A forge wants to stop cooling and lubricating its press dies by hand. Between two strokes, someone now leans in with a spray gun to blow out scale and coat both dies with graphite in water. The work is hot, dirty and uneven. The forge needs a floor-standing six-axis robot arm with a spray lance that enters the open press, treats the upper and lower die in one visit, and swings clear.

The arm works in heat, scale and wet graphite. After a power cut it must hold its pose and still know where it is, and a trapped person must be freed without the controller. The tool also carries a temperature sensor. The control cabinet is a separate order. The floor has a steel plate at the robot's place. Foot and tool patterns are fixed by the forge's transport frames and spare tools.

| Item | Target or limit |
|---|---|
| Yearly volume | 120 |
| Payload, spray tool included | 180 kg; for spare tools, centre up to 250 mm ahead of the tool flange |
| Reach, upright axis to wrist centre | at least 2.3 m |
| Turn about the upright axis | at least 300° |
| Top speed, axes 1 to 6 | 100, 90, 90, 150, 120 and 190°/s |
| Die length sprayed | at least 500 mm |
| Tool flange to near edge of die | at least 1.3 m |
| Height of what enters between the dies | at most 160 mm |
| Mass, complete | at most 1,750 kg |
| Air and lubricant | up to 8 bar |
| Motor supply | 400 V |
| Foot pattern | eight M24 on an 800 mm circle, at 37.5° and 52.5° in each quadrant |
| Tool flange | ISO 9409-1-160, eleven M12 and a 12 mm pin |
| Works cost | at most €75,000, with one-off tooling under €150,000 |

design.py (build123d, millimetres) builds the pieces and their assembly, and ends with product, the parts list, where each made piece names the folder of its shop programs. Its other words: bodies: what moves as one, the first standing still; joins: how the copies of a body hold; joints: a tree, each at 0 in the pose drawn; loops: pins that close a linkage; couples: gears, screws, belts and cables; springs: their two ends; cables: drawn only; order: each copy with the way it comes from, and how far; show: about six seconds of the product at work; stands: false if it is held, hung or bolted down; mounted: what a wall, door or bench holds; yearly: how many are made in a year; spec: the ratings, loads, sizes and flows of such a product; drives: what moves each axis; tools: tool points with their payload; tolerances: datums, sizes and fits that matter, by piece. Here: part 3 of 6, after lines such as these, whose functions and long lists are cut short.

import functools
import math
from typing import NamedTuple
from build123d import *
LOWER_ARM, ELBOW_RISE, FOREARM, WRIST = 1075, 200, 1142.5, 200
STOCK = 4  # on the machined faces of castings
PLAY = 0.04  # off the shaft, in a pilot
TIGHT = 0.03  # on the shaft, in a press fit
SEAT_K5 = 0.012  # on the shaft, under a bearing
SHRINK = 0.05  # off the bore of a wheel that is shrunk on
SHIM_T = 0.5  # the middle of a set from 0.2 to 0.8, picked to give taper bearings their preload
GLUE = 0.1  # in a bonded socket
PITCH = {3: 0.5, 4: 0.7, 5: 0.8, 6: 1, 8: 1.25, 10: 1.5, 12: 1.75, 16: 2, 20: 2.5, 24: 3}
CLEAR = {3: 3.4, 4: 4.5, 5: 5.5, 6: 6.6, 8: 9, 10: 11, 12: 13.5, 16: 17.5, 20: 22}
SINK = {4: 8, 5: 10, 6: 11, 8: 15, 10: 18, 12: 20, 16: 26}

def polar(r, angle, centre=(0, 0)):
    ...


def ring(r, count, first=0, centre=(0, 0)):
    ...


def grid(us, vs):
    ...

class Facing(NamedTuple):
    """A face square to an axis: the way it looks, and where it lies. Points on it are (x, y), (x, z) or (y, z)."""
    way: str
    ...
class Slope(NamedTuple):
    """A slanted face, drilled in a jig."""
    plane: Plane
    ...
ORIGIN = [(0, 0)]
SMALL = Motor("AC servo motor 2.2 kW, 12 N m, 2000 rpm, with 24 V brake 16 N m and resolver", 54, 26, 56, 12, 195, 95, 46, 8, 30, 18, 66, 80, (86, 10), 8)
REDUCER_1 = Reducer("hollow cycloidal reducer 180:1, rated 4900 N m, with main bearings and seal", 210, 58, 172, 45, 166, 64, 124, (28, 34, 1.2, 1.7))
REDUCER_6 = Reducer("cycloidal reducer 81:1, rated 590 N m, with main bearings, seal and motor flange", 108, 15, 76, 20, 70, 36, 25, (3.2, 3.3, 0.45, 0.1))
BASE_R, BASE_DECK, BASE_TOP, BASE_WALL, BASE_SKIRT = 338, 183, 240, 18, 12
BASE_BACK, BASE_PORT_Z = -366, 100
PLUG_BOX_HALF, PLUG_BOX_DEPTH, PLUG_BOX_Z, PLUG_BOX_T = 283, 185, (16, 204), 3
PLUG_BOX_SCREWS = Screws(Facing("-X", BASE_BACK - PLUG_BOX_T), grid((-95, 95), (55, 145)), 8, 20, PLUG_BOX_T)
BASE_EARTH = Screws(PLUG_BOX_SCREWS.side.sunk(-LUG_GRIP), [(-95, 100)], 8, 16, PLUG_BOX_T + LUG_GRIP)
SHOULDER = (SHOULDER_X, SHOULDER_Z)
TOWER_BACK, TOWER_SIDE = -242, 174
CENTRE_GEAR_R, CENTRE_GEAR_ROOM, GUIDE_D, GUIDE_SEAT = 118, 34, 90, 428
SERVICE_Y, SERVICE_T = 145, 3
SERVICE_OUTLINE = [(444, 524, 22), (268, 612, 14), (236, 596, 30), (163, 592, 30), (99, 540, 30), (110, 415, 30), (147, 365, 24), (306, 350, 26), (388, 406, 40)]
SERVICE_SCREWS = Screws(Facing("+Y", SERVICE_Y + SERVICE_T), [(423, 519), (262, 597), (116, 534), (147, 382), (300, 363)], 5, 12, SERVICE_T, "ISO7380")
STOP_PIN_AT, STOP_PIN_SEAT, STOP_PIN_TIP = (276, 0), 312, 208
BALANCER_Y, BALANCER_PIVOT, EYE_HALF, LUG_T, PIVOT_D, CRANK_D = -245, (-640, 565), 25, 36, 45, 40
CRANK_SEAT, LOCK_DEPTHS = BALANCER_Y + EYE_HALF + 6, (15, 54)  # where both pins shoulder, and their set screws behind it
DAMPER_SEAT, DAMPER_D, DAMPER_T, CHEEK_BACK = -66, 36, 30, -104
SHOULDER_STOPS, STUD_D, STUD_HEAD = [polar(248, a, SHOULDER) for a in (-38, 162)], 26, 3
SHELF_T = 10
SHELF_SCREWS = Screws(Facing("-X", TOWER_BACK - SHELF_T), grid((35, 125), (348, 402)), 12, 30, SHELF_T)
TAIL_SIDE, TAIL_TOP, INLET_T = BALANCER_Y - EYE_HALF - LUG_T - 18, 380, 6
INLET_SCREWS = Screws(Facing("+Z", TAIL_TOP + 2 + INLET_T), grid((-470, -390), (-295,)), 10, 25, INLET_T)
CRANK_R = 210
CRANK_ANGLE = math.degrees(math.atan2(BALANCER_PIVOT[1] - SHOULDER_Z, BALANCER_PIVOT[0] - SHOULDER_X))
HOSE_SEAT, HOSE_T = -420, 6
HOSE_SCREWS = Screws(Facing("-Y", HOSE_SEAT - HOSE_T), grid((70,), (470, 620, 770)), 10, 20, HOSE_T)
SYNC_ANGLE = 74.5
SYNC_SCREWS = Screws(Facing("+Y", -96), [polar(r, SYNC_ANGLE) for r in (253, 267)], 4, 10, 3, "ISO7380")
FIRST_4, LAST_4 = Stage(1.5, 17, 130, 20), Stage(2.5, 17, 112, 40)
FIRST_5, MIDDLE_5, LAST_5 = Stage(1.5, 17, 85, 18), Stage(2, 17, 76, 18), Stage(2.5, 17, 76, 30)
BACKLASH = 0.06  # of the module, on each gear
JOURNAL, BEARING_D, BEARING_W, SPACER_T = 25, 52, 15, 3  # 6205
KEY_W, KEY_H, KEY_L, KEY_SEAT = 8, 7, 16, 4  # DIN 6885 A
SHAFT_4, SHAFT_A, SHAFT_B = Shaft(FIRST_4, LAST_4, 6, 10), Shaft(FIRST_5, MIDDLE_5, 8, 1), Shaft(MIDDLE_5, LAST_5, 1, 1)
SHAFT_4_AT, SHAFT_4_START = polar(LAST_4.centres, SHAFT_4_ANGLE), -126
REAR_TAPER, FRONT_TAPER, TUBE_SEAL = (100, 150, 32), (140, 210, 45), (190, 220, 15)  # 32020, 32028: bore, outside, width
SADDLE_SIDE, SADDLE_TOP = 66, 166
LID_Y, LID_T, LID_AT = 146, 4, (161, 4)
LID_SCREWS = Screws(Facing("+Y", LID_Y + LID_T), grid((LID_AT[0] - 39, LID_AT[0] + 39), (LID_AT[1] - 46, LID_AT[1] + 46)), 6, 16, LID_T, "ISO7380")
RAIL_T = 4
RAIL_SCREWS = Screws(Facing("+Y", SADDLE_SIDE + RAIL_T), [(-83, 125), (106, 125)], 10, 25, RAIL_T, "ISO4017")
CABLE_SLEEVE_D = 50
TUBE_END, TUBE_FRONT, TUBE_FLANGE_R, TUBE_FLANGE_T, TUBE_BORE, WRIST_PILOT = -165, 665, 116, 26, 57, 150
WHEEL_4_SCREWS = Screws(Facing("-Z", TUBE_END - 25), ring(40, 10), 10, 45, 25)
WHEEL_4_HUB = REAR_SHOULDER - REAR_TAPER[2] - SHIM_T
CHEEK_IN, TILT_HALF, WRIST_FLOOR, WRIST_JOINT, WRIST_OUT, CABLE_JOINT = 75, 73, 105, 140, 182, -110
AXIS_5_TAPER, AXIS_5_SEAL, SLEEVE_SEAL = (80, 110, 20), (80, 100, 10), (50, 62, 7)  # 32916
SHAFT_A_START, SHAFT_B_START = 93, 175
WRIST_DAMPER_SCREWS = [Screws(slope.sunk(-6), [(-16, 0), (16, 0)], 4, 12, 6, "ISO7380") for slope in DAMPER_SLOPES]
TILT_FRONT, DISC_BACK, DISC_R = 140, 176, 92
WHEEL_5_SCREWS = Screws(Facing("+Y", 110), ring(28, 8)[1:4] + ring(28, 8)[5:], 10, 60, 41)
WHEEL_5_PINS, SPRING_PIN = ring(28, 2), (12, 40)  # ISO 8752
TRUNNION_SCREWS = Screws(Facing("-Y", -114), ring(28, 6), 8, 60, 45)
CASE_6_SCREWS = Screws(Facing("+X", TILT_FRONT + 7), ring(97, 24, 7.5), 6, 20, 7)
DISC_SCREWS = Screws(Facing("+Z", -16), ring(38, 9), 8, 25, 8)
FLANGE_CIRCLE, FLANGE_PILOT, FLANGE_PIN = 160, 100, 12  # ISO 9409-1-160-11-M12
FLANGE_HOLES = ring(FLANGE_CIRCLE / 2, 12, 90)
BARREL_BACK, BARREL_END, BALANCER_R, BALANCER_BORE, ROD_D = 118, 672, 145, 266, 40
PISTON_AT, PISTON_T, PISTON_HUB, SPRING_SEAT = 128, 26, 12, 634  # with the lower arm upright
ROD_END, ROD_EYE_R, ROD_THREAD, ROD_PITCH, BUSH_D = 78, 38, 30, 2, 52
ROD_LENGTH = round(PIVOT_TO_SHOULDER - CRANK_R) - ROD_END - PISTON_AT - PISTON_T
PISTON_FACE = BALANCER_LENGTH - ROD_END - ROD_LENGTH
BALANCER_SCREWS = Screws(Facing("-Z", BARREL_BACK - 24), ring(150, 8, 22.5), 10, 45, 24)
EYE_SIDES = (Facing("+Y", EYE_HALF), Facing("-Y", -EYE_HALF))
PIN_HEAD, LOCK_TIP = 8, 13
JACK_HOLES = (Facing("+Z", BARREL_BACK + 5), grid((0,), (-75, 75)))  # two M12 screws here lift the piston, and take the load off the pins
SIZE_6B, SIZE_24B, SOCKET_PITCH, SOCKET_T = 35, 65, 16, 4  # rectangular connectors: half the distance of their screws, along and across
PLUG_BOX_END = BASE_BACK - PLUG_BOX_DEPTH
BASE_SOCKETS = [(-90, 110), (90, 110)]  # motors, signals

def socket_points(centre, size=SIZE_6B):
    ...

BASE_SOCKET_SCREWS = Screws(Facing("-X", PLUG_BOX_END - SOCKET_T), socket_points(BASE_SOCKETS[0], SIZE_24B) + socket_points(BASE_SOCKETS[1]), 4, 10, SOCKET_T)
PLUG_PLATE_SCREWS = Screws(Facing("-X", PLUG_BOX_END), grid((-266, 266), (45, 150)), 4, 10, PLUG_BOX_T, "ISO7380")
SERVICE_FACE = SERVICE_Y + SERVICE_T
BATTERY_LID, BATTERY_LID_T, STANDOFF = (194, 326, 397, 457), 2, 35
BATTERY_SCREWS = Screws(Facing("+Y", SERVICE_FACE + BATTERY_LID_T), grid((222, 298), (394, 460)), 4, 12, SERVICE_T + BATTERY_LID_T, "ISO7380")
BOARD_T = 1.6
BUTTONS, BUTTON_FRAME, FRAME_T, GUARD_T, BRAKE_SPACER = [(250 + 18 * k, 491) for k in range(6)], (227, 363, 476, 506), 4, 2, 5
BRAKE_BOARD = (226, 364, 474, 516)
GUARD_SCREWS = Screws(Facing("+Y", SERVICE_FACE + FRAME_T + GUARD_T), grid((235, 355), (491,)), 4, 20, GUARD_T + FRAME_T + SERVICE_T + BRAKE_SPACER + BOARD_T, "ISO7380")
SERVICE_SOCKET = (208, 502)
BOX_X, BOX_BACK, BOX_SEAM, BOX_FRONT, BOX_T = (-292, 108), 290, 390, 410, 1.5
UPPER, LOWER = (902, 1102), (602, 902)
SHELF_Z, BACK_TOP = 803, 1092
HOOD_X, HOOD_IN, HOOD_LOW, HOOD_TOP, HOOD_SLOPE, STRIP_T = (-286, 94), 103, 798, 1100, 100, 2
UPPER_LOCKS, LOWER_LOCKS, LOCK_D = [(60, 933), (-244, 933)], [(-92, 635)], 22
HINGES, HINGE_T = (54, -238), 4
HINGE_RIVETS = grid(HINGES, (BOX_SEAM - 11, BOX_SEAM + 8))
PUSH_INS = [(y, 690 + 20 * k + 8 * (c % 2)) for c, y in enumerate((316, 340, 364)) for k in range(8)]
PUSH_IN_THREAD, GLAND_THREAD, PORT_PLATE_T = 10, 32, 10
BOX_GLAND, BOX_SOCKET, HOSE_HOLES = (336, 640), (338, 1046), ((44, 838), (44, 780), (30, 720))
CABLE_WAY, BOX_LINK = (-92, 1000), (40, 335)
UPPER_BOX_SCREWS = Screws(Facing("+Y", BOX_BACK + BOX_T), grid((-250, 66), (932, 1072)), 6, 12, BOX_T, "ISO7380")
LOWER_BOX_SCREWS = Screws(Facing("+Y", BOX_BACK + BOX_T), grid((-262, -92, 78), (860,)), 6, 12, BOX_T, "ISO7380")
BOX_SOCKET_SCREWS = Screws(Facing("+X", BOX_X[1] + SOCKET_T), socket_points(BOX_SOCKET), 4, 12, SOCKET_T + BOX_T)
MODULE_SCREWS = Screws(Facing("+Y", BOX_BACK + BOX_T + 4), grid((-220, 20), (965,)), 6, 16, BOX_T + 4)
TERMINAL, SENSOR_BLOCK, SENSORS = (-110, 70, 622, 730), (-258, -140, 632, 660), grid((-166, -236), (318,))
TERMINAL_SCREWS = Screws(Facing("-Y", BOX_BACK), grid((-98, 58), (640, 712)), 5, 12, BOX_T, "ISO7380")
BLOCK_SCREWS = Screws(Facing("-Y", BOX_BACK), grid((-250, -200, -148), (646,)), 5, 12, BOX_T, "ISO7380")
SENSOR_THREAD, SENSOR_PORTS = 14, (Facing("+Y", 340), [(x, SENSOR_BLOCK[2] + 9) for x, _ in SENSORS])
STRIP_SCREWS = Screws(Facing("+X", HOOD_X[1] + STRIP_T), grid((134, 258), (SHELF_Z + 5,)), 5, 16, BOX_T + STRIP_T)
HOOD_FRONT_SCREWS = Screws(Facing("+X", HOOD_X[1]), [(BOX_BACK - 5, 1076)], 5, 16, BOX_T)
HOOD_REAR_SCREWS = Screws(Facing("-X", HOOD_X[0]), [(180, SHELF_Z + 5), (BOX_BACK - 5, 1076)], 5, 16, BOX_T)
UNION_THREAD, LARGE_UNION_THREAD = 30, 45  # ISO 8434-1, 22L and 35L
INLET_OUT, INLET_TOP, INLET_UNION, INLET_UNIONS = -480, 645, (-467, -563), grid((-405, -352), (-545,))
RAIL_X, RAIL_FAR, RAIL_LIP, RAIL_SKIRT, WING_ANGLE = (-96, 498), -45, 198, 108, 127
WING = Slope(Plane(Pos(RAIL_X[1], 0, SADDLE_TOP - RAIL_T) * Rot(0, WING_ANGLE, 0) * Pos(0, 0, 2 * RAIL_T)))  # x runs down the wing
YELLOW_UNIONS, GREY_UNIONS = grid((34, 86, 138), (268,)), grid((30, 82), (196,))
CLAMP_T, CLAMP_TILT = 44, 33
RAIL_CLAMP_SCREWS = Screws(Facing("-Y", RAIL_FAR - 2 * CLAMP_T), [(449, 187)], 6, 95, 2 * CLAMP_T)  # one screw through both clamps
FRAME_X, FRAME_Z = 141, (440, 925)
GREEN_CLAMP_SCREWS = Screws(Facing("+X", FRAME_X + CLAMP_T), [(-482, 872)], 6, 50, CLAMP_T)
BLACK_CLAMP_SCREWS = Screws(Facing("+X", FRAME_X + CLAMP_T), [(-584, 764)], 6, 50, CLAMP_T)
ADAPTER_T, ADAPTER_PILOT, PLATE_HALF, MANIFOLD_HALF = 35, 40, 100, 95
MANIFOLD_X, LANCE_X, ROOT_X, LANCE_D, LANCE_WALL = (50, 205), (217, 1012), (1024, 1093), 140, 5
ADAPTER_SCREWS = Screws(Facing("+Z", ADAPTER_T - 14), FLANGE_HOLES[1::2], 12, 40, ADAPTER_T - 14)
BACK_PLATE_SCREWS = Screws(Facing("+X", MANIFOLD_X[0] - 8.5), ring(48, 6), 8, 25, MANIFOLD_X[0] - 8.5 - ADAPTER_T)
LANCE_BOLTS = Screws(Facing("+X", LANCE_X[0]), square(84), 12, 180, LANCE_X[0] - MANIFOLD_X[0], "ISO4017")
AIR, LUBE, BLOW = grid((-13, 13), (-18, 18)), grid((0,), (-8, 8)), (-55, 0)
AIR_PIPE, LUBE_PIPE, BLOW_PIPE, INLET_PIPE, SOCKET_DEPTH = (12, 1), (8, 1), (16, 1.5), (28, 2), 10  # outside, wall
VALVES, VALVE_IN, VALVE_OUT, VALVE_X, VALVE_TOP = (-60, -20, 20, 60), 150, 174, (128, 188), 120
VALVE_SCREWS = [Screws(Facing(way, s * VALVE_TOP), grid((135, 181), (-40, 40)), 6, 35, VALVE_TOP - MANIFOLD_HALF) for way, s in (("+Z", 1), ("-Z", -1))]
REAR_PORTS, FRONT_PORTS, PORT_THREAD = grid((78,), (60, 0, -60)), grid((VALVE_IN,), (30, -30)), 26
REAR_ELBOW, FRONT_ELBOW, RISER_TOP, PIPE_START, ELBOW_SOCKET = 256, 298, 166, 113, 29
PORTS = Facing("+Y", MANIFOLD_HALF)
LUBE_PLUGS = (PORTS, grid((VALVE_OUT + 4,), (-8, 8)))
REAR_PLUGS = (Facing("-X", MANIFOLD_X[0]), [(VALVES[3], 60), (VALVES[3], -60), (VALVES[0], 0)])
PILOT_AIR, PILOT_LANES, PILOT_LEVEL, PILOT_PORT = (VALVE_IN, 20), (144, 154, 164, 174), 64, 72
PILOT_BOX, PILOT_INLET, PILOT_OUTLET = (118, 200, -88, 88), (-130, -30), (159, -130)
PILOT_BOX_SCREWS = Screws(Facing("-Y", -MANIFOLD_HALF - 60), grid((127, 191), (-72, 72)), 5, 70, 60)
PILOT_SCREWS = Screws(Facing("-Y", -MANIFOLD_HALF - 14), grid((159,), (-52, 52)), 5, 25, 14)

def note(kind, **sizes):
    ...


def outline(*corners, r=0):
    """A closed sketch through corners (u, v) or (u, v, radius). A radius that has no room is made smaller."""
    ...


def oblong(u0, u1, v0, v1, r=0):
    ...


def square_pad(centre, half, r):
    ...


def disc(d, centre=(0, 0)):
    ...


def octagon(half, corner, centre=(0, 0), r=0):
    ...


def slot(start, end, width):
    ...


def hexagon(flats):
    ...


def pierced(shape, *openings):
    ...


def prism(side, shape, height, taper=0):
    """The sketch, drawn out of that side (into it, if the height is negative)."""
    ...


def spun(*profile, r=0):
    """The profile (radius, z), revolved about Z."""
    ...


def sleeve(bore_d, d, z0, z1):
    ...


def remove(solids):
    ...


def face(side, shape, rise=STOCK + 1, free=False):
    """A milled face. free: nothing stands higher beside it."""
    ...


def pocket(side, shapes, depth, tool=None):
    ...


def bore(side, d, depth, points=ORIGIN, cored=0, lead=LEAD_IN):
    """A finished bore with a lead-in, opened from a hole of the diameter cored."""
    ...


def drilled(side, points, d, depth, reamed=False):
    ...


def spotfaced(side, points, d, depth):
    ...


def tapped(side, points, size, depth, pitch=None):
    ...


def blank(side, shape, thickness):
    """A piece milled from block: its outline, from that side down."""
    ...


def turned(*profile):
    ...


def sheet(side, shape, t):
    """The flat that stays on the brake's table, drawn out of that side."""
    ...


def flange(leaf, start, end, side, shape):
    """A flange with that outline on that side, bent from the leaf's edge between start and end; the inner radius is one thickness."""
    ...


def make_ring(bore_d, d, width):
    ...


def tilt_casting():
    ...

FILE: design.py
def make_tilt_body():
    with BuildPart() as tilt:
        add(tilt_casting())
        front = Facing("+X", TILT_FRONT)
        face(front, disc(230), free=True)
        bore(front, 2 * REDUCER_6.body, REDUCER_6.depth + 1, cored=124)
        tapped(front, CASE_6_SCREWS.points, CASE_6_SCREWS.size, 22)
        for side, screws in ((Facing("+Y", TILT_HALF), WHEEL_5_SCREWS), (Facing("-Y", -TILT_HALF), TRUNNION_SCREWS)):
            face(side, disc(102))
            bore(side, AXIS_5_TAPER[0], 4)
            tapped(side.sunk(4), screws.points, screws.size, 25)
        drilled(Facing("+Y", TILT_HALF - 4), WHEEL_5_PINS, SPRING_PIN[0], 16)
        bore(Facing("-Y", 4 - TILT_HALF), 30, 22, lead=0)
    return tilt.part


# ======== Gears, shafts and trunnions
def gear_sketch(module, teeth):
    """Involute teeth of 20 degrees; the first is centred on +x."""
    pitch, involute = module * teeth / 2, lambda a: math.degrees(math.tan(a) - a)
    base, root, tip = pitch * math.cos(math.radians(20)), pitch - 1.25 * module, pitch + module
    half = lambda r: math.degrees((math.pi / 2 - BACKLASH) * module / (2 * pitch)) + involute(math.radians(20)) - involute(math.acos(min(1, base / r)))
    foot = max(base, root + 0.4 * module)
    flank = [(r, half(r)) for r in (foot, (foot + tip) / 2, tip)]
    heel = half(foot) + math.degrees(0.25 * module / root)
    edges = []
    for k in range(teeth):
        middle = 360 * k / teeth
        rise, fall = [polar(r, middle - a) for r, a in flank], [polar(r, middle + a) for r, a in flank[::-1]]
        start, end, after = polar(root, middle - heel), polar(root, middle + heel), polar(root, middle + 360 / teeth - heel)
        toe = lambda s: polar(root + 0.22 * module, middle + s * (half(foot) + math.degrees(0.055 * module / root)))
        edges += [Edge.make_three_point_arc(start, toe(-1), rise[0]), Edge.make_three_point_arc(*rise), Edge.make_line(rise[2], fall[0]), Edge.make_three_point_arc(*fall), Edge.make_three_point_arc(fall[2], toe(1), end), Edge.make_line(end, after)]
    return Face(Wire(edges))


def tip_r(module, teeth):
    return module * (teeth / 2 + 1)


def hobbed(module, teeth, low, high):
    remove(prism(Facing("+Z", low), pierced(disc(2 * tip_r(module, teeth) + 4), gear_sketch(module, teeth)), high - low))
    note("hob", module=module, teeth=teeth, low=low, high=high)


def meshing(angle, teeth, other_teeth, toward):
    """The angle of a gear that meshes with one at angle, and lies that way from it."""
    return toward + 180 + 180 / other_teeth + (toward - angle) * teeth / other_teeth


def make_motor_pinion():
    """For motors 4 and 5, from the motor's flange."""
    tip, shank = tip_r(FIRST_4.module, FIRST_4.pinion), (SMALL.socket + TIGHT) / 2
    with BuildPart() as pinion:
        turned((3.3, -16), (shank - 0.6, -16), (shank, -14.5), (shank, 8), (10.5, 8), (10.5, 26), (tip, 26), (tip, 50), (3.3, 50))
        hobbed(FIRST_4.module, FIRST_4.pinion, 26, 50)
    return pinion.part


def make_pinion_shaft(shaft):
    (low, high), module, r = shaft.teeth, shaft.gives.module, (JOURNAL + SEAT_K5) / 2
    collar, tip = min(16, module * (shaft.gives.pinion / 2 - 1.25) - 0.3), tip_r(module, shaft.gives.pinion)
    seat, end = low - shaft.inner, shaft.length
    with BuildPart() as part:
        turned((0, 0), (r - 0.6, 0), (r, 0.6), (r, seat), (collar, seat), (collar, low), (tip, low), (tip, high), (collar, high), (collar, end - BEARING_W), (r, end - BEARING_W), (r, end - 0.6), (r - 0.6, end), (0, end))
        hobbed(module, shaft.gives.pinion, low, high)
        middle = seat - shaft.takes.width / 2
        pocket(Facing("+X", r), [slot((0, middle - (KEY_L - KEY_W) / 2), (0, middle + (KEY_L - KEY_W) / 2), KEY_W)], KEY_SEAT, tool=6)
    return part.part


def make_spacer():
    with BuildPart() as spacer:
        turned((JOURNAL / 2 + 0.05, 0), (16, 0), (16, SPACER_T), (JOURNAL / 2 + 0.05, SPACER_T))
    return spacer.part


def make_key():
    with BuildPart() as key:
        extrude(Plane.YZ * slot((0, (KEY_W - KEY_L) / 2), (0, (KEY_L - KEY_W) / 2), KEY_W), KEY_H)
    return key.part


def make_spur_wheel(stage):
    tip, r, w = tip_r(stage.module, stage.wheel), (JOURNAL + SEAT_K5 - SHRINK) / 2, stage.width
    with BuildPart() as wheel:
        turned((r + 0.6, 0), (tip, 0), (tip, w), (r + 0.6, w), (r, w - 0.6), (r, 0.6))
        hobbed(stage.module, stage.wheel, 0, w)
        keyway = dict(w=KEY_W, to=r + KEY_H - KEY_SEAT + 0.3)
        remove(prism(Facing("+Z", 0), oblong(0, keyway["to"], -KEY_W / 2, KEY_W / 2), w))
        note("broach", low=0, high=w, **keyway)
    return wheel.part


def make_wheel_4():
    """On the arm tube's end, in the tube's coordinates; its hub preloads the taper bearings through a shim."""
    tip, pilot, hub, head = tip_r(LAST_4.module, LAST_4.wheel), REAR_TAPER[0] / 2 + PLAY / 2, WHEEL_4_HUB, WHEEL_4_SCREWS.side.at
    front = SHAFT_4_START - SHAFT_4.teeth[0] - 2
    back = front - LAST_4.width
    with BuildPart() as wheel:
        turned((pilot + 0.6, hub), (pilot, hub - 0.6), (pilot, TUBE_END), (31, TUBE_END), (31, head), (118, head), (122, back), (tip, back), (tip, front), (58, front), (58, hub))
        hobbed(LAST_4.module, LAST_4.wheel, back, front)
        WHEEL_4_SCREWS.clearance()
    return wheel.part


def trunnion_screws(screws):
    return screws._replace(side=Facing("+Z", abs(screws.side.at)))


def make_wheel_5():
    """With its trunnion, along axis 5."""
    tip, r, start = tip_r(LAST_5.module, LAST_5.wheel), (AXIS_5_TAPER[0] - PLAY / 2) / 2, TILT_HALF - 4
    low = SHAFT_B_START - SHAFT_B.teeth[1] + 2
    high, head = low + LAST_5.width, WHEEL_5_SCREWS.side.at
    with BuildPart() as wheel:
        turned((0, start), (r - 0.8, start), (r, start + 0.8), (r, WRIST_FLOOR), (44, WRIST_FLOOR), (44, low), (tip, low), (tip, high), (0, high))
        hobbed(LAST_5.module, LAST_5.wheel, low, high)
        trunnion_screws(WHEEL_5_SCREWS).clearance(sink=high - head)
        drilled(Facing("+Z", high), WHEEL_5_PINS, SPRING_PIN[0], high - start + 0.5)
    return wheel.part


def make_trunnion():
    r, start, head = (AXIS_5_TAPER[0] - PLAY / 2) / 2, TILT_HALF - 4, -TRUNNION_SCREWS.side.at
    with BuildPart() as part:
        turned((15, start), (r - 0.8, start), (r, start + 0.8), (r, WRIST_FLOOR + SHIM_T), (44, WRIST_FLOOR + SHIM_T), (44, head), (17, head), (15, head - 2))
        trunnion_screws(TRUNNION_SCREWS).clearance()
    return part.part


def make_shim(bore_d, d):
    with BuildPart() as shim:
        sheet(Facing("+Z", 0), pierced(disc(d), disc(bore_d + 0.4)), SHIM_T)
    return shim.part


def make_turning_disc():
    back, recess = DISC_BACK - WRIST, DISC_SCREWS.side.at
    with BuildPart() as part:
        turned((0, back), (DISC_R - 8, back), (DISC_R, back + 4), (DISC_R, -1), (DISC_R - 1, 0), (FLANGE_PILOT / 2 + 0.8, 0), (FLANGE_PILOT / 2, -0.8), (FLANGE_PILOT / 2, recess), (0, recess))
        DISC_SCREWS.clearance()
        tapped(Facing("+Z", 0), FLANGE_HOLES[1:], 12, 28)
        drilled(Facing("+Z", 0), FLANGE_HOLES[:1], FLANGE_PIN, 1 - back, reamed=True)
    return part.part


def make_stop_pin():
    length = STOP_PIN_SEAT - STOP_PIN_TIP
    with BuildPart() as pin:
        turned((0, -length), (19, -length), (20, 1 - length), (20, -44), (23.5, -38), (23.5, 0), (10, 0), (10, 6), (12, 8), (12, 32), (10, 34), (0, 34))
        note("thread", d=24, pitch=PITCH[24], low=8, high=34)
        drilled(Facing("-Z", -length), ring(12, 2), 6, 8)  # for a pin spanner
    return pin.part


def make_guide_tube():
    """Leads the harness through axis 1; a barb under the turret's bore keeps it down."""
    r, low = GUIDE_D / 2, BASE_TOP - REDUCER_1.depth - GUIDE_SEAT
    with BuildPart() as tube:
        turned((r - 6, low), (r - 2, low), (r - 2, -54), (r + 0.6, -44), (r + 0.6, -41.5), (r + 0.12, -41), (r + 0.12, 0), (r + 6, 0), (r + 6, 24), (r + 2, 24), (r - 6, 10))
    return tube.part


def make_cable_sleeve():
    """Leads the wrist's cables through the oil of axis 4."""
    r = CABLE_SLEEVE_D / 2
    with BuildPart() as tube:
        turned((r - 4, 0), (r - 1, 0), (r - PLAY / 2, 2), (r - PLAY / 2, 88), (r + 5, 88), (r + 5, 92), (r - 1, 92), (r - 4, 88))
    return tube.part


def make_shoulder_damper():
    with BuildPart() as damper:
        turned((STUD_D / 2, 0), (DAMPER_D / 2, 0), (DAMPER_D / 2, DAMPER_T - STUD_HEAD), (STUD_D / 2, DAMPER_T - STUD_HEAD))
    return damper.part


def make_damper_stud():
    """Carries the damper against which axis 2 ends; the holes take a pin spanner."""
    r, neck = (STUD_D - 2 * PLAY) / 2, STUD_HEAD - DAMPER_T
    with BuildPart() as stud:
        turned((0, -DAMPER_T), (15, -DAMPER_T), (16, 1 - DAMPER_T), (16, neck), (r, neck), (r, 0), (8.3, 0), (8.3, 4), (10, 6), (10, 24), (8.3, 26), (0, 26))
        note("thread", d=20, pitch=PITCH[20], low=6, high=26)
        drilled(Facing("-Z", -DAMPER_T), ring(8, 2), 5, 6)
    return stud.part


def make_wrist_damper():
    """On the slope of the wrist's throat; y runs up the slope."""
    with BuildPart() as damper:
        blank(Facing("+X", 31), outline((-34, 0), (34, 0), (34, 22, 8), (13, 22, 6), (0, 16, 12), (-13, 22, 6), (-34, 22, 12)), 62)
        spotfaced(Facing("+Z", 23), WRIST_DAMPER_SCREWS[0].points, 8, 17)
        drilled(Facing("+Z", 6), WRIST_DAMPER_SCREWS[0].points, CLEAR[4], 6.5)
    return damper.part


# ======== Balancer
@functools.cache
def balancer_skin():
    r = BALANCER_R
    with BuildPart() as skin:
        add(spun((0, BARREL_BACK - STOCK), (r + 19, BARREL_BACK - STOCK), (r + 18, BARREL_BACK + 30, 5), (r + 3, BARREL_BACK + 38, 8), (r - 2, BARREL_END - 28, 34), (50, BARREL_END - 14, 8), (44, BARREL_END + STOCK), (0, BARREL_END + STOCK)))
        add(prism(Facing("+Y", -12), outline((130, 220, 3), (130, 330, 3), (172, 312, 10), (172, 245, 10)), 24))
    return skin.part


@functools.cache
def balancer_room():
    r = BALANCER_BORE / 2
    return spun((0, BARREL_BACK - 6), (r, BARREL_BACK - 6), (r - 3, SPRING_SEAT, 4), (ROD_D / 2 + 1, SPRING_SEAT), (ROD_D / 2 + 1, BARREL_END + 6), (0, BARREL_END + 6))


def balancer_casting():
    return balancer_skin().cut(balancer_room())


def make_balancer_barrel():
    with BuildPart() as barrel:
        add(balancer_casting())
        back, front = Facing("-Z", BARREL_BACK), Facing("+Z", BARREL_END)
        face(back, pierced(disc(2 * BALANCER_R + 42), disc(BALANCER_BORE - 10)))
        bore(back, BALANCER_BORE + 4, 7, cored=BALANCER_BORE)
        BALANCER_SCREWS.threads()
        face(front, disc(100))
        bore(front, ROD_D + 10, BARREL_END - SPRING_SEAT + 1, cored=ROD_D)
    return barrel.part


@functools.cache
def balancer_cap_casting():
    with BuildPart() as cap:
        add(spun((0, BALANCER_SCREWS.side.at - 8), (90, BALANCER_SCREWS.side.at - 6), (126, BALANCER_SCREWS.side.at - 2), (BALANCER_R + 18, BALANCER_SCREWS.side.at - 2, 2), (BALANCER_R + 19, BARREL_BACK + 5 + STOCK), (0, BARREL_BACK + 5 + STOCK)))
        add(prism(Facing("+Y", -EYE_HALF - STOCK), outline((-84, 96, 2), (-44, -46, 44), (44, -46, 44), (84, 96, 2)), 2 * (EYE_HALF + STOCK)))
    return cap.part


def make_balancer_cap():
    with BuildPart() as cap:
        add(balancer_cap_casting())
        spigot = Facing("+Z", BARREL_BACK + 5)
        face(spigot, disc(2 * BALANCER_R + 42))
        pocket(spigot, [pierced(disc(2 * BALANCER_R + 46), disc(BALANCER_BORE + 4 - 2 * PLAY))], 5, tool=20)
        tapped(*JACK_HOLES, 12, 42)
        BALANCER_SCREWS.clearance(sink=5)
        for side in EYE_SIDES:
            face(side, oblong(-66, 66, -66, 56, 11))
        bore(Facing("+Y", EYE_HALF), BUSH_D, 2 * EYE_HALF + 1)
    return cap.part


def balancer_length(angle):
    """From the pivot to the crank pin, with axis 2 at that angle."""
    return math.dist(BALANCER_PIVOT, polar(CRANK_R, CRANK_ANGLE - angle, SHOULDER))


def threaded_stud(root, way, length):
    """The profile of a rod's threaded end and its relief, from the shoulder outward."""
    r = ROD_THREAD / 2
    low, high = sorted((root + 8 * way, root + length * way))
    note("thread", d=ROD_THREAD, pitch=ROD_PITCH, low=low, high=high)
    return [(r - 2, root), (r - 2, root + 6 * way), (r, root + 8 * way), (r, root + (length - 1.5) * way), (r - 1.5, root + length * way), (0, root + length * way)]


def make_piston_rod():
    """From the piston's face."""
    r = ROD_D / 2 - PLAY
    with BuildPart() as rod:
        turned(*threaded_stud(PISTON_HUB, -1, PISTON_T + PISTON_HUB)[::-1], (r, PISTON_HUB), (r, ROD_LENGTH), *threaded_stud(ROD_LENGTH, 1, 37))
    return rod.part


def make_piston():
    r = BALANCER_BORE / 2 - 6
    with BuildPart() as piston:
        turned((0, -PISTON_T), (60, -PISTON_T), (r, -16), (r, 0), (72, 0), (70, PISTON_HUB), (0, PISTON_HUB))
        tapped(Facing("+Z", PISTON_HUB), ORIGIN, ROD_THREAD, PISTON_T + PISTON_HUB + 4, ROD_PITCH)
    return piston.part


def make_rod_eye():
    r = ROD_EYE_R
    with BuildPart() as eye:
        blank(Facing("+Y", EYE_HALF), outline((-25, -ROD_END, 3), (25, -ROD_END, 3), (25, -r - 14, 20), (r, -20, r), (r, r, r - 1), (-r, r, r - 1), (-r, -20, r), (-25, -r - 14, 20)), 2 * EYE_HALF)
        bore(Facing("+Y", EYE_HALF), BUSH_D, 2 * EYE_HALF + 0.5)
        tapped(Facing("-Z", -ROD_END), ORIGIN, ROD_THREAD, 40, ROD_PITCH)
    return eye.part


def make_bush(bore_d, d, length, collar, fit):
    """Its collar stands on z = 0. A bore closes by as much as the bush is tight."""
    r, out = (bore_d + max(fit, 0)) / 2, (d + fit) / 2
    with BuildPart() as bush:
        turned((r, -length), (out - 0.6, -length), (out, 1.5 - length), (out, 0), (d / 2 + 7, 0), (d / 2 + 7, collar), (r + 0.6, collar), (r, collar - 0.6))
    return bush.part


def make_eye_pin(shank, journal, lock):
    """The shank is pressed in up to the shoulder at z = 0, and a set screw enters it. Grease goes from the head to the gap between the eye's two bushes."""
    r, out = (CRANK_D + 2 * TIGHT) / 2, (PIVOT_D - 1.5 * PLAY) / 2
    with BuildPart() as pin:
        turned((0, -shank), (r - 1, -shank), (r, 3 - shank), (r, 0), (out - 0.5, 0), (out, 0.5), (out, journal), (30, journal), (30, journal + PIN_HEAD - 1), (29, journal + PIN_HEAD), (0, journal + PIN_HEAD))
        head, middle = Facing("+Z", journal + PIN_HEAD), CRANK_SEAT - BALANCER_Y
        drilled(Facing("-X", -r), [(0, -lock)], 10.2, r - LOCK_TIP)
        drilled(head, ORIGIN, 6, head.at - middle + 2)
        tapped(head, ORIGIN, 8, 10, 1)
        drilled(Facing("+Y", out), [(0, middle)], 4, out)
    return pin.part


def make_spring(wire, d, coils):
    return make_ring(d - 2 * wire, d, SPRING_SEAT - PISTON_FACE)


# ======== Connector housing and service plate
def socket_window(centre, size=SIZE_6B):
    return oblong(centre[0] - 17, centre[0] + 17, centre[1] - size + 9, centre[1] + size - 9, 3)

def make_connector_housing():
    t, half, (low, high) = PLUG_BOX_T, PLUG_BOX_HALF, PLUG_BOX_Z
    front, back, top = BASE_BACK - 2 * t, PLUG_BOX_END + 3 * t, high - 2 * t
    with BuildPart() as housing:
        wall = sheet(Facing("-X", BASE_BACK), pierced(oblong(2 * t - half, half - 2 * t, low + 2 * t, top), oblong(-65, 65, BASE_PORT_Z - 35, BASE_PORT_Z + 35, 20), *PLUG_BOX_SCREWS.holes(), *BASE_EARTH.holes()), t)
        for s in (1, -1):
            edge = s * (half - 2 * t)
            side = flange(wall, (edge, low + 2 * t), (edge, top), Facing("+Y", s * half), oblong(back, front, low + 2 * t, top))
            flange(side, (back, low + 2 * t), (back, top - 36), Facing("-X", back - 2 * t), oblong(edge - s * 22, edge, low + 2 * t, top - 36))
        flange(wall, (2 * t - half, low + 2 * t), (half - 2 * t, low + 2 * t), Facing("-Z", low), oblong(back - 2 * t, front, 2 * t - half, half - 2 * t))
        PLUG_PLATE_SCREWS.threads()
    return housing.part


def make_connector_plate():
    t, half, (low, high) = PLUG_BOX_T, PLUG_BOX_HALF, PLUG_BOX_Z
    with BuildPart() as plate:
        wall = sheet(Facing("+X", PLUG_BOX_END), pierced(oblong(-half, half, low, high - 2 * t), *map(socket_window, BASE_SOCKETS, (SIZE_24B, SIZE_6B)), *PLUG_PLATE_SCREWS.holes()), t)
        flange(wall, (-half, high - 2 * t), (half, high - 2 * t), Facing("+Z", high), oblong(PLUG_BOX_END + 2 * t, BASE_BACK, -half, half))
        BASE_SOCKET_SCREWS.threads()
    return plate.part


def make_socket(size=SIZE_6B):
    """Bulkhead housing with its contact insert."""
    u, v, top = SOCKET_PITCH + 6, size + 6, 28
    with BuildPart() as socket:
        extrude(pierced(oblong(-u, u, -v, v, 4), *(disc(CLEAR[4], p) for p in socket_points((0, 0), size))), SOCKET_T)
        extrude(oblong(-20, 20, 5 - size, size - 5, 3), top)
        extrude(oblong(-16, 16, 10 - size, size - 10, 3), -14)
        remove(prism(Facing("+Z", top), oblong(-17, 17, 8 - size, size - 8, 2), -18))
        add([Pos(*p) * sleeve(0, 2.5, 9, 22) for p in grid((-6, 6), range(17 - size, size - 15, 6 if size == SIZE_6B else 8))])
    return socket.part


def make_service_plate():
    x0, x1, z0, z1 = BATTERY_LID
    with BuildPart() as plate:
        sheet(Facing("+Y", SERVICE_Y), pierced(outline(*SERVICE_OUTLINE), oblong(x0 + 8, x1 - 8, z0 + 6, z1 - 6, 4), slot(BUTTONS[0], BUTTONS[-1], 10), disc(16.2, SERVICE_SOCKET),
                                               *SERVICE_SCREWS.holes(), *BATTERY_SCREWS.holes(), *GUARD_SCREWS.holes()), SERVICE_T)
    return plate.part


def make_battery_lid():
    x0, x1, z0, z1 = BATTERY_LID
    ears = lambda z, s, xs: [corner for x in xs for corner in ((x - 11 * s, z, 2), (x - 5 * s, z - 9 * s, 4), (x + 5 * s, z - 9 * s, 4), (x + 11 * s, z, 2))]
    xs = sorted({x for x, _ in BATTERY_SCREWS.points})
    with BuildPart() as lid:
        sheet(Facing("+Y", SERVICE_FACE), pierced(outline((x0, z0, 3), *ears(z0, 1, xs), (x1, z0, 3), (x1, z1, 3), *ears(z1, -1, xs[::-1]), (x0, z1, 3)), *BATTERY_SCREWS.holes()), BATTERY_LID_T)
    return lid.part


def make_battery():
    x0, x1, z0, z1 = BATTERY_LID
    with BuildPart() as battery:
        add(prism(Facing("+X", x0 + 14), oblong(SERVICE_FACE - 19, SERVICE_FACE, z0 + 11, z1 - 11, 6), x1 - x0 - 28))
    return battery.part


def make_standoff():
    with BuildPart() as post:
        extrude(pierced(hexagon(7), disc(4)), STANDOFF)
    return post.part


def make_board(extent, screws):
    """The bare board; its middle is the origin."""
    u0, u1, v0, v1 = extent
    with BuildPart() as board:
        extrude(pierced(oblong((u0 - u1) / 2, (u1 - u0) / 2, (v0 - v1) / 2, (v1 - v0) / 2), *(disc(4.3, p) for p in on_board(extent, screws.points))), BOARD_T)
    return board.part


def board_middle(extent):
    return (extent[0] + extent[1]) / 2, (extent[2] + extent[3]) / 2


def on_board(extent, points):
    """The brake board's parts look outward, the measuring board's inward."""
    x, z = board_middle(extent)
    return [(u - x, (v - z) * (-1 if extent is BRAKE_BOARD else 1)) for u, v in points]


def make_button_frame():
    with BuildPart() as frame:
        sheet(Facing("+Y", SERVICE_FACE), pierced(oblong(*BUTTON_FRAME, 10), slot(BUTTONS[0], BUTTONS[-1], 10), *GUARD_SCREWS.holes()), FRAME_T)
    return frame.part


def make_button_guard():
    (x0, x1, z0, z1), y, t = BUTTON_FRAME, SERVICE_FACE + FRAME_T, GUARD_T
    with BuildPart() as guard:
        strip = sheet(Facing("+Y", y), pierced(outline((x0 + 2, z0), (x1 - 2, z0), (x1 - 2, z1 - 8, 6), (x0 + 2, z1 - 8, 6)), *(disc(6, p) for p in BUTTONS), *GUARD_SCREWS.holes()), t)
        flange(strip, (x0 + 2, z0), (x1 - 2, z0), Facing("-Z", z0 - 2 * t), outline((x0 + 2, y + 2 * t), (x1 - 2, y + 2 * t), (x1 - 2, y + 20, 10), (x0 + 2, y + 20, 10)))
    return guard.part


def make_round_socket():
    with BuildPart() as socket:
        add(spun((0, -16), (8, -16), (8, 3), (9, 3), (9, 20), (6.5, 20), (6.5, 10), (0, 10)))
        extrude(oblong(-13, 13, -13, 13, 3), 3)
    return socket.part


def make_lock_nut(thread, flats, t):
    with BuildPart() as nut:
        extrude(pierced(hexagon(flats), disc(thread)), t)
    return nut.part


def make_sync_plate():
    with BuildPart() as plate:
        sheet(SYNC_SCREWS.side.sunk(SYNC_SCREWS.grip), pierced(Rot(0, 0, SYNC_ANGLE) * oblong(218, 284, -13, 13, 2), *SYNC_SCREWS.holes()), SYNC_SCREWS.grip)
    return plate.part


def make_side_lid():
    with BuildPart() as lid:
        sheet(Facing("+Y", LID_Y), pierced(oblong(LID_AT[0] - 49, LID_AT[0] + 49, LID_AT[1] - 57, LID_AT[1] + 57, 14), *LID_SCREWS.holes()), LID_T)
    return lid.part


# ======== Boxes
def tray(side, levels, depth, back=(), front=(), rear=(), top=(), bottom=(), locks=()):
    """A flat and four walls, with the openings in each; the bottom wall has a tab for each lock."""
    (x0, x1), (z0, z1), r, lap = BOX_X, levels, 2 * BOX_T, BOX_T + 0.1
    y0, y1 = side.sunk(-r).at, side.sunk(-depth).at
    flat = sheet(side, pierced(oblong(x0 + r, x1 - r, z0 + r, z1 - r), *back), BOX_T)
    for z, edge, openings, tabs in ((z0, z0 + r, bottom, locks), (z1, z1 - r, top, ())):
        notches = [corner for x, _ in tabs for corner in ((x + 16, y1), (x + 16, y1 - r), (x - 16, y1 - r), (x - 16, y1))]
        wall = flange(flat, (x0 + r, edge), (x1 - r, edge), Facing("+Z", z), pierced(outline((x0 + lap, y0), (x1 - lap, y0), (x1 - lap, y1), *notches, (x0 + lap, y1)), *openings))
        for x, _ in tabs:
            flange(wall, (x - 14, y1 - r), (x + 14, y1 - r), Facing("+Y", y1), oblong(x - 14, x + 14, edge, z0 + 12))
    for x, edge, openings in ((x0, x0 + r, rear), (x1, x1 - r, front)):
        flange(flat, (edge, z0 + r), (edge, z1 - r), Facing("+X", x), pierced(oblong(y0, y1, z0 + lap, z1 - lap), *openings))


def rivet_holes(lid):
    return [disc(4.1, p) for p in HINGE_RIVETS if (p[1] > BOX_SEAM) == lid]


def make_upper_box():
    with BuildPart() as box:
        tray(Facing("+Y", BOX_BACK), UPPER, BOX_SEAM - BOX_BACK, back=[disc(30, CABLE_WAY), *UPPER_BOX_SCREWS.holes(), *MODULE_SCREWS.holes()], front=[socket_window(BOX_SOCKET), *BOX_SOCKET_SCREWS.holes()],
             top=rivet_holes(False), bottom=[disc(30, BOX_LINK)], locks=UPPER_LOCKS)
    return box.part


def make_lower_box():
    with BuildPart() as box:
        tray(Facing("+Y", BOX_BACK), LOWER, BOX_SEAM - BOX_BACK, back=LOWER_BOX_SCREWS.holes() + TERMINAL_SCREWS.holes() + BLOCK_SCREWS.holes(), rear=[disc(d, (342, z)) for d, z in HOSE_HOLES],
             front=[disc(GLAND_THREAD + 0.5, BOX_GLAND), *(disc(PUSH_IN_THREAD + 0.5, p) for p in PUSH_INS)], top=[disc(30, BOX_LINK)], bottom=rivet_holes(False), locks=LOWER_LOCKS)
    return box.part


def make_box_lid(levels, locks):
    with BuildPart() as lid:
        tray(Facing("-Y", BOX_FRONT), levels, BOX_FRONT - BOX_SEAM, back=[disc(LOCK_D + 0.3, p) for p in locks], **{"top" if levels is UPPER else "bottom": rivet_holes(True)})
    return lid.part


def make_hinge():
    """From the seam between box and lid."""
    with BuildPart() as hinge:
        extrude(pierced(outline((-8, -17), (8, -17), (10, -5), (19, -4), (19, 3), (10, 4), (8, 14), (-8, 14), (-10, 4), (-19, 3), (-19, -4), (-10, -5), r=3), *(disc(4.1, (0, y - BOX_SEAM)) for _, y in HINGE_RIVETS[:2])), HINGE_T)
        add(Facing("+X", 0).spot((-0.5, HINGE_T)) * sleeve(0, 6, -17, 17))
    return hinge.part


def make_lock():
    with BuildPart() as lock:
        add(spun((0, -20), (LOCK_D / 2, -20), (LOCK_D / 2, 0), (14, 0), (13, 4), (8, 4), (8, -4), (0, -4)))
        add(prism(Facing("+Z", -4), slot((0, -4), (0, 4), 3), 7))
    return lock.part


def make_lock_tongue(reach):
    """With the lock's nut."""
    behind = BOX_SEAM - BOX_T - BOX_FRONT
    with BuildPart() as tongue:
        add(prism(Facing("+Z", -BOX_T), pierced(hexagon(27), disc(LOCK_D)), -5))
        add(sleeve(LOCK_D, LOCK_D + 4, behind, -5))
        add(prism(Facing("+Z", behind), slot((0, 0), (0, reach - 13), LOCK_D + 4), -3))
    return tongue.part


def make_port_plate():
    side = Facing("+X", BOX_X[1] - BOX_T)
    with BuildPart() as plate:
        blank(side, oblong(302, 376, 614, 852, 4), PORT_PLATE_T)
        tapped(side, PUSH_INS, PUSH_IN_THREAD, PORT_PLATE_T + 2, 1)
        tapped(side, [BOX_GLAND], GLAND_THREAD, PORT_PLATE_T + 3, 1.5)
    return plate.part


def make_push_in():
    with BuildPart() as fitting:
        extrude(hexagon(14), 6)
        add(spun((0, -9), (PUSH_IN_THREAD / 2, -9), (PUSH_IN_THREAD / 2, 6), (6.5, 6), (6.5, 13), (5, 13), (5, 15), (6, 15), (6, 16.5), (0, 16.5)))
        remove(sleeve(0, 6, -9, 17))
    return fitting.part


def make_gland():
    with BuildPart() as gland:
        extrude(hexagon(36), 6)
        add(spun((0, -10), (GLAND_THREAD / 2, -10), (GLAND_THREAD / 2, 26), (13, 34), (0, 34)))
        add(prism(Facing("+Z", 12), octagon(18, 10.5), 15))
        remove(sleeve(0, 21, -10, 34))
    return gland.part


def make_valve_terminal():
    x0, x1, z0, z1 = TERMINAL
    back = Facing("+Y", BOX_BACK + BOX_T)
    with BuildPart() as terminal:
        add(prism(back, oblong(x0, x1, z0, z1, 3), 30))
        add([prism(back, oblong(x, x + 16, z0 + 14, z1, 3), 70) for x in (x0, x1 - 16)])
        add([prism(back, oblong(x0 + 17 + 12.2 * k, x0 + 28.5 + 12.2 * k, z0 + 22, z1 - 4), 66) for k in range(12)])
        remove(TERMINAL_SCREWS.sockets())
    return terminal.part


def make_sensor_block():
    x0, x1, z0, z1 = SENSOR_BLOCK
    with BuildPart() as block:
        blank(Facing("+Z", z1), oblong(x0, x1, BOX_BACK + BOX_T, SENSOR_PORTS[0].at, 3), z1 - z0)
        tapped(Facing("+Z", z1), SENSORS, SENSOR_THREAD, 15, 1.5)
        tapped(*SENSOR_PORTS, PUSH_IN_THREAD, 16, 1)
        BLOCK_SCREWS.threads()
    return block.part


def make_pressure_sensor():
    with BuildPart() as sensor:
        extrude(hexagon(24), 14)
        add(spun((0, -11), (SENSOR_THREAD / 2, -11), (SENSOR_THREAD / 2, 14), (11, 14), (11, 40), (17, 44), (17, 125, 4), (0, 125)))
        add(Facing("+Y", 0).spot((0, 82)) * sleeve(0, 12, 0, 30))
    return sensor.part


def make_io_module():
    (x0, z), (x1, _) = MODULE_SCREWS.points
    back = Facing("+Y", BOX_BACK + BOX_T)
    with BuildPart() as module:
        add(prism(back, pierced(oblong(x0 - 10, x1 + 10, z - 18, z + 18, 3), *MODULE_SCREWS.holes()), 4))
        add([prism(back, oblong(x0 + 14 + 21.4 * k, x0 + 34 + 21.4 * k, z - 30, z + 18), 68) for k in range(10)])
    return module.part


def make_box_bracket():
    t, (x0, x1) = SHELF_T, (HOOD_X[0] + BOX_T, HOOD_X[1] - BOX_T)
    knee, heel = TOWER_BACK + t, BOX_BACK - 2 * t
    with BuildPart() as bracket:
        shelf = sheet(Facing("+Z", SHELF_Z), pierced(outline((knee, 15), (-150, 15, 20), (-90, 108, 20), (x1, 108, 3), (x1, heel), (x0, heel), (x0, 162, 3), (knee, 162, 4)), disc(70, (-150, 190)), disc(70, (0, 190))), t)
        flange(shelf, (knee, 15), (knee, 145), Facing("-X", TOWER_BACK), pierced(outline((15, SHELF_Z - t), (15, 328, 10), (145, 328, 10), (145, SHELF_Z - t)), *SHELF_SCREWS.holes()))
        flange(shelf, (x0, heel), (x1, heel), Facing("+Y", BOX_BACK), pierced(outline((x0, SHELF_Z + 2 * t), (x1, SHELF_Z + 2 * t), (x1, BACK_TOP, 3), (x0, BACK_TOP, 3)), disc(40, CABLE_WAY)))
        for screws in (UPPER_BOX_SCREWS, LOWER_BOX_SCREWS, MODULE_SCREWS, STRIP_SCREWS, HOOD_FRONT_SCREWS, HOOD_REAR_SCREWS):
            screws.threads()
    return bracket.part


def make_hood():
    t, (x0, x1), eave, ridge = BOX_T, HOOD_X, HOOD_TOP - HOOD_SLOPE, HOOD_IN + HOOD_SLOPE
    r, lap, setback, low = 2 * t, t + 0.1, 2 * t * math.tan(math.radians(22.5)), SHELF_Z + SHELF_T + 1
    slope, run = Slope(Plane((0, HOOD_IN, eave), (1, 0, 0), (0, -1, 1))), HOOD_SLOPE * math.sqrt(2) - setback
    end = outline((HOOD_IN + r, HOOD_LOW), (BOX_BACK, HOOD_LOW), (BOX_BACK, HOOD_TOP - t), (ridge + 1, HOOD_TOP - t), (HOOD_IN + r, eave + 0.5))
    with BuildPart() as hood:
        back = sheet(Facing("+Y", HOOD_IN), oblong(x0 + r, x1 - r, low, eave - setback), t)
        slanted = flange(back, (x0 + r, eave - setback), (x1 - r, eave - setback), slope, oblong(x0 + lap, x1 - lap, setback, run))
        flange(slanted, (x0 + lap, run), (x1 - lap, run), Facing("+Z", HOOD_TOP), oblong(x0 + lap, x1 - lap, ridge + setback, BOX_BACK))
        for x, edge, holes in ((x0, x0 + r, HOOD_REAR_SCREWS.holes()), (x1, x1 - r, STRIP_SCREWS.holes() + HOOD_FRONT_SCREWS.holes())):
            flange(back, (edge, low), (edge, eave - setback), Facing("+X", x), pierced(end, *holes))
    return hood.part


def make_hood_strip():
    with BuildPart() as strip:
        sheet(Facing("+X", HOOD_X[1]), pierced(oblong(124, BOX_BACK - 2, HOOD_LOW, HOOD_LOW + 24, 2), *STRIP_SCREWS.holes()), STRIP_T)
    return strip.part


# ======== Hose brackets
def make_union(thread):
    """Bulkhead union with its upper nut; the bracket lies under z = 0."""
    k, r = thread / UNION_THREAD, thread / 2
    with BuildPart() as union:
        extrude(hexagon(round(36 * k)), 12 * k)
        add(prism(Facing("+Z", 20 * k), hexagon(round(36 * k)), 19 * k))
        add(spun((0, -34 * k), (r, -34 * k), (r, 42 * k), (r - 2, 46 * k), (0, 46 * k)))
        remove(spun((0, -34 * k), (9.5 * k, -34 * k), (9.5 * k, 30 * k), (11 * k, 30 * k), (11 * k, 46 * k), (0, 46 * k)))
    return union.part


def make_union_nuts(thread):
    """Lock nut and lower nut."""
    k, r = thread / UNION_THREAD, thread / 2
    with BuildPart() as nuts:
        add([prism(Facing("-Z", z * k), hexagon(round(36 * k)), height * k) for z, height in ((0, 9), (-18, 20))])
        add(sleeve(0, thread + 3, -40 * k, 0))
        remove(spun((0, 0), (r, 0), (r, -34 * k), (11 * k, -34 * k), (11 * k, -40 * k), (0, -40 * k)))
    return nuts.part


def make_inlet_bracket():
    t, seat, x0, x1 = INLET_T, TAIL_TOP + 2, -495, -365
    with BuildPart() as bracket:
        foot = sheet(Facing("+Z", seat), pierced(outline((x0, -272, 10), (x1, -272, 10), (x1, INLET_OUT + 2 * t), (x0, INLET_OUT + 2 * t)), *INLET_SCREWS.holes()), t)
        upright = flange(foot, (x0, INLET_OUT + 2 * t), (x1, INLET_OUT + 2 * t), Facing("-Y", INLET_OUT), oblong(x0, x1, seat + 2 * t, INLET_TOP - 2 * t))
        flange(upright, (x0, INLET_TOP - 2 * t), (x1, INLET_TOP - 2 * t), Facing("+Z", INLET_TOP),
               pierced(outline((x0, INLET_OUT - t), (x1, INLET_OUT - t), (-322, -515, 10), (-322, -575, 16), (-440, -604, 30), (-506, -604, 30), (-506, -520, 10)), disc(LARGE_UNION_THREAD + 0.5, INLET_UNION), *(disc(UNION_THREAD + 0.5, p) for p in INLET_UNIONS)))
    return bracket.part


def make_hose_rail():
    # The web flares to brace the wing, in place of a gusset
    t, (x0, x1), far, near, skirt = RAIL_T, RAIL_X, RAIL_FAR + 2 * RAIL_T, SADDLE_SIDE - RAIL_T, SADDLE_TOP - RAIL_T
    with BuildPart() as rail:
        web = sheet(Facing("+Z", SADDLE_TOP), pierced(outline((x0, far), (x1, far), (x1, 150), (x1 - 12, 150, 6), (392, near + 4, 2), (392, near), (x0, near)), oblong(-45, 430, -8, 40, 12)), t)
        flange(web, (x0, far), (x1, far), Facing("-Y", RAIL_FAR), outline((x0, SADDLE_TOP + 2 * t), (x1, SADDLE_TOP + 2 * t), (x1, RAIL_LIP, 3), (x0, RAIL_LIP, 8)))
        flange(web, (x0, near), (382, near), Facing("+Y", SADDLE_SIDE), pierced(outline((x0, skirt), (x0, RAIL_SKIRT + 2, 8), (140, RAIL_SKIRT + 2, 20), (195, 138, 30), (382, 138, 6), (382, skirt)), *RAIL_SCREWS.holes()))
        flange(web, (x1, far), (x1, 150), WING, pierced(outline((0, far), (0, 150), (4, 160, 8), (4, 296, 20), (166, 296, 24), (166, 240, 24), (108, 166, 24), (50, 130, 30), (26, 70, 40), (26, far, 6)), *(disc(UNION_THREAD + 0.5, p) for p in YELLOW_UNIONS + GREY_UNIONS)))
        RAIL_CLAMP_SCREWS.threads()
    return rail.part


def make_hose_frame():
    t, (z0, z1), top = HOSE_T, FRAME_Z, 800
    heel, knee = FRAME_X - 2 * t, HOSE_SEAT - 2 * t
    with BuildPart() as frame:
        foot = sheet(Facing("-Y", HOSE_SEAT), pierced(outline((44, z0, 10), (heel, z0), (heel, top), (44, top, 10)), *HOSE_SCREWS.holes()), t)
        flange(foot, (heel, z0), (heel, top), Facing("+X", FRAME_X),
               pierced(outline((knee, z0), (knee, top), (knee - 24, top + 30, 10), (knee - 24, 892, 8), (-505, 892, 8), (-505, 790, 10), (-600, 786, 8), (-600, 742, 8), (-566, 730, 8), (-566, 540, 30), (-505, z0, 30)),
                       outline((-532, 560), (-500, 520), (-500, 708), (-532, 708), r=8), oblong(-540, -502, 734, 770, 8), oblong(-460, -444, 600, 760, 7)))
        GREEN_CLAMP_SCREWS.threads()
        BLACK_CLAMP_SCREWS.threads()
    return frame.part


def make_twin_clamp():
    """DIN 3015-3, for two hoses of 28."""
    with BuildPart() as clamp:
        add(prism(Facing("+Y", -15), pierced(oblong(-40, 40, 0, CLAMP_T, 4), *(disc(28, (u, CLAMP_T / 2)) for u in (-21, 21))), 30))
        remove(sleeve(0, CLEAR[6], 0, CLAMP_T))
    return clamp.part

# ======== Spray lance
def make_tool_adapter():
    r, pilot, nose = DISC_R, (FLANGE_PILOT - PLAY) / 2, (ADAPTER_PILOT - PLAY) / 2
    with BuildPart() as adapter:
        turned((0, -6), (pilot - 0.8, -6), (pilot, -5.2), (pilot, 0), (r - 1, 0), (r, 1), (r, ADAPTER_T - 1), (r - 1, ADAPTER_T), (nose, ADAPTER_T), (nose, ADAPTER_T + 5.2), (nose - 0.8, ADAPTER_T + 6), (0, ADAPTER_T + 6))
        ADAPTER_SCREWS.clearance(sink=ADAPTER_T - ADAPTER_SCREWS.grip)
        tapped(Facing("+Z", ADAPTER_T), BACK_PLATE_SCREWS.points, BACK_PLATE_SCREWS.size, BACK_PLATE_SCREWS.reach)
        drilled(Facing("-Z", 0), FLANGE_HOLES[:1], FLANGE_PIN, 13, reamed=True)
    return adapter.part


def make_back_plate():
    front, t = Facing("+X", MANIFOLD_X[0]), MANIFOLD_X[0] - ADAPTER_T
    with BuildPart() as plate:
        blank(front, square_pad((0, 0), PLATE_HALF, 6), t)
        BACK_PLATE_SCREWS.clearance(sink=t - BACK_PLATE_SCREWS.grip)
        tapped(front, LANCE_BOLTS.points, LANCE_BOLTS.size, t + 1)
        bore(Facing("-X", ADAPTER_T), ADAPTER_PILOT, 8)
    return plate.part


def pipe_sockets(side, depths):
    """For the seven pipes in the lance, with the passages behind them."""
    for points, (d, wall), depth in zip((AIR, LUBE, [BLOW]), (AIR_PIPE, LUBE_PIPE, BLOW_PIPE), depths):
        spotfaced(side, points, d + GLUE, SOCKET_DEPTH)
        drilled(side.sunk(SOCKET_DEPTH), points, min(d - 2 * wall, 10), depth - SOCKET_DEPTH)


def make_manifold():
    (x0, x1), half = MANIFOLD_X, MANIFOLD_HALF
    front, ports = Facing("+X", x1), PORTS
    with BuildPart() as manifold:
        add(prism(front, square_pad((0, 0), half, 0), x0 - x1))
        note("block")
        for side in (front, Facing("-X", x0)):
            drilled(side, LANCE_BOLTS.points, CLEAR[12], (x1 - x0) / 2 + 1)
        pipe_sockets(front, [x1 - VALVE_OUT + 2] * 3)
        tapped(ports, REAR_PORTS + FRONT_PORTS, PORT_THREAD, 15, 1.5)
        drilled(ports, REAR_PORTS[::2], 16, half - VALVES[3] + 4)
        drilled(ports, REAR_PORTS[1:2], 16, half - VALVES[0] + 4)
        drilled(ports, FRONT_PORTS, 16, half - VALVES[1] + 4)
        drilled(*LUBE_PLUGS, 7, half - 2)
        tapped(*LUBE_PLUGS, 10, 13, 1)
        drilled(*REAR_PLUGS, 10, VALVE_IN - x0 + 2)
        tapped(*REAR_PLUGS, 12, 16, 1.5)
        for screws in VALVE_SCREWS:
            top = screws.side.sunk(screws.grip)
            for ys, inlet, outlet in ((VALVES[:1], 0, 0), (VALVES[1:3], 30, 18), (VALVES[3:], 60, 8)):
                drilled(top, grid((VALVE_IN,), ys), 11, half - inlet + 1)
                drilled(top, grid((VALVE_OUT,), ys), 8 if outlet == 8 else 11, half - outlet - 1)
            drilled(top, grid(PILOT_LANES, (-PILOT_PORT,)), 4, half - PILOT_LEVEL + 1)
            screws.threads()
        pilots = Facing("-Y", -half)
        drilled(pilots, grid(PILOT_LANES, (-PILOT_LEVEL, PILOT_LEVEL)), 4, half - PILOT_PORT + 1)
        drilled(pilots, [PILOT_AIR], 5, half + VALVES[0])
        PILOT_BOX_SCREWS.threads()
        PILOT_SCREWS.threads()
    return manifold.part


def make_valve_block():
    """Stands on the manifold at z = 0."""
    height = VALVE_TOP - MANIFOLD_HALF
    with BuildPart() as block:
        extrude(pierced(oblong(*VALVE_X, -80, 80, 3), *VALVE_SCREWS[0].holes()), height)
        remove([Pos(*p) * sleeve(0, 11, 0, height - 6) for p in grid((VALVE_IN, VALVE_OUT), VALVES)])
        remove([Pos(*p) * sleeve(0, 4, 0, 6) for p in grid(PILOT_LANES, (-PILOT_PORT, PILOT_PORT))])
        caps = Facing("+Z", height).spots(grid(((VALVE_IN + VALVE_OUT) / 2,), VALVES))
        add([at * solid for at in caps for solid in (prism(Facing("+Z", 0), octagon(17, 8, r=2), 5), spun((0, 0), (11, 0), (11, 5), (10, 9), (5, 9), (5, 6), (0, 6)))])
    return block.part


def make_straight_fitting():
    r = INLET_PIPE[0] / 2
    with BuildPart() as fitting:
        add([prism(Facing("+Z", z), hexagon(41), height) for z, height in ((0, 10), (18, 22))])
        add(spun((0, -12), (PORT_THREAD / 2, -12), (PORT_THREAD / 2, 0), (18, 0), (18, 20), (0, 20)))
        remove(spun((0, -12), (9, -12), (9, PIPE_START - MANIFOLD_HALF), (r, PIPE_START - MANIFOLD_HALF), (r, 40), (0, 40)))
    return fitting.part


def make_elbow():
    """Its legs point to +z and +x."""
    r, legs = INLET_PIPE[0] / 2, (Location(), Rot(0, 90, 0))
    with BuildPart() as elbow:
        Sphere(18.5)
        add([leg * solid for leg in legs for solid in (sleeve(0, 35, 0, 32), prism(Facing("+Z", 30), hexagon(41), 21))])
        remove([leg * spun((0, -11), (bore_r, -11), (bore_r, ELBOW_SOCKET), (r, ELBOW_SOCKET), (r, 51), (0, 51)) for leg, bore_r in zip(legs, (11, 10.5))])
    return elbow.part


def make_pilot_box():
    x0, x1, z0, z1 = PILOT_BOX
    inner, depth, wall = Facing("+Y", -MANIFOLD_HALF), 80, 4
    with BuildPart() as box:
        blank(inner, oblong(*PILOT_BOX, 3), depth)
        pocket(inner, [oblong(x0 + 16, x1 - 16, z0 + wall, z1 - wall, 11)], depth - wall)
        PILOT_BOX_SCREWS.clearance_from_seat()
        spotfaced(Facing("-Y", -MANIFOLD_HALF - depth), PILOT_BOX_SCREWS.points, SINK[5], depth - PILOT_BOX_SCREWS.grip)
        drilled(Facing("-X", x0), [PILOT_INLET], 10, 18)
        drilled(Facing("+Z", z1), [PILOT_OUTLET], 8, 5)
        drilled(Facing("-Z", z0), [PILOT_OUTLET], 4, 5)  # exhaust and drain
    return box.part


def make_pilot_valves():
    seat = PILOT_SCREWS.side.sunk(PILOT_SCREWS.grip)
    with BuildPart() as bank:
        add(prism(seat, pierced(oblong(139, 179, -70, 70, 3), *PILOT_SCREWS.holes()), PILOT_SCREWS.grip))
        add([prism(seat, oblong(141, 177, -42 + 10.6 * k, -32 + 10.6 * k), 58) for k in range(8)])
        remove([prism(seat, disc(4, p), 6) for p in [PILOT_AIR, *grid(PILOT_LANES, (-PILOT_LEVEL, PILOT_LEVEL))]])
    return bank.part


def make_lance_flange(half, x, screws):
    side, t = Facing("+X", x), LANCE_X[0] - MANIFOLD_X[1]
    with BuildPart() as plate:
        blank(side, square_pad((0, 0), half, 6), t)
        bore(side, LANCE_D - 2 * LANCE_WALL - 2, t + 0.5, lead=0)
        drilled(side, screws.points, CLEAR[screws.size], t + 0.5)
    return plate.part
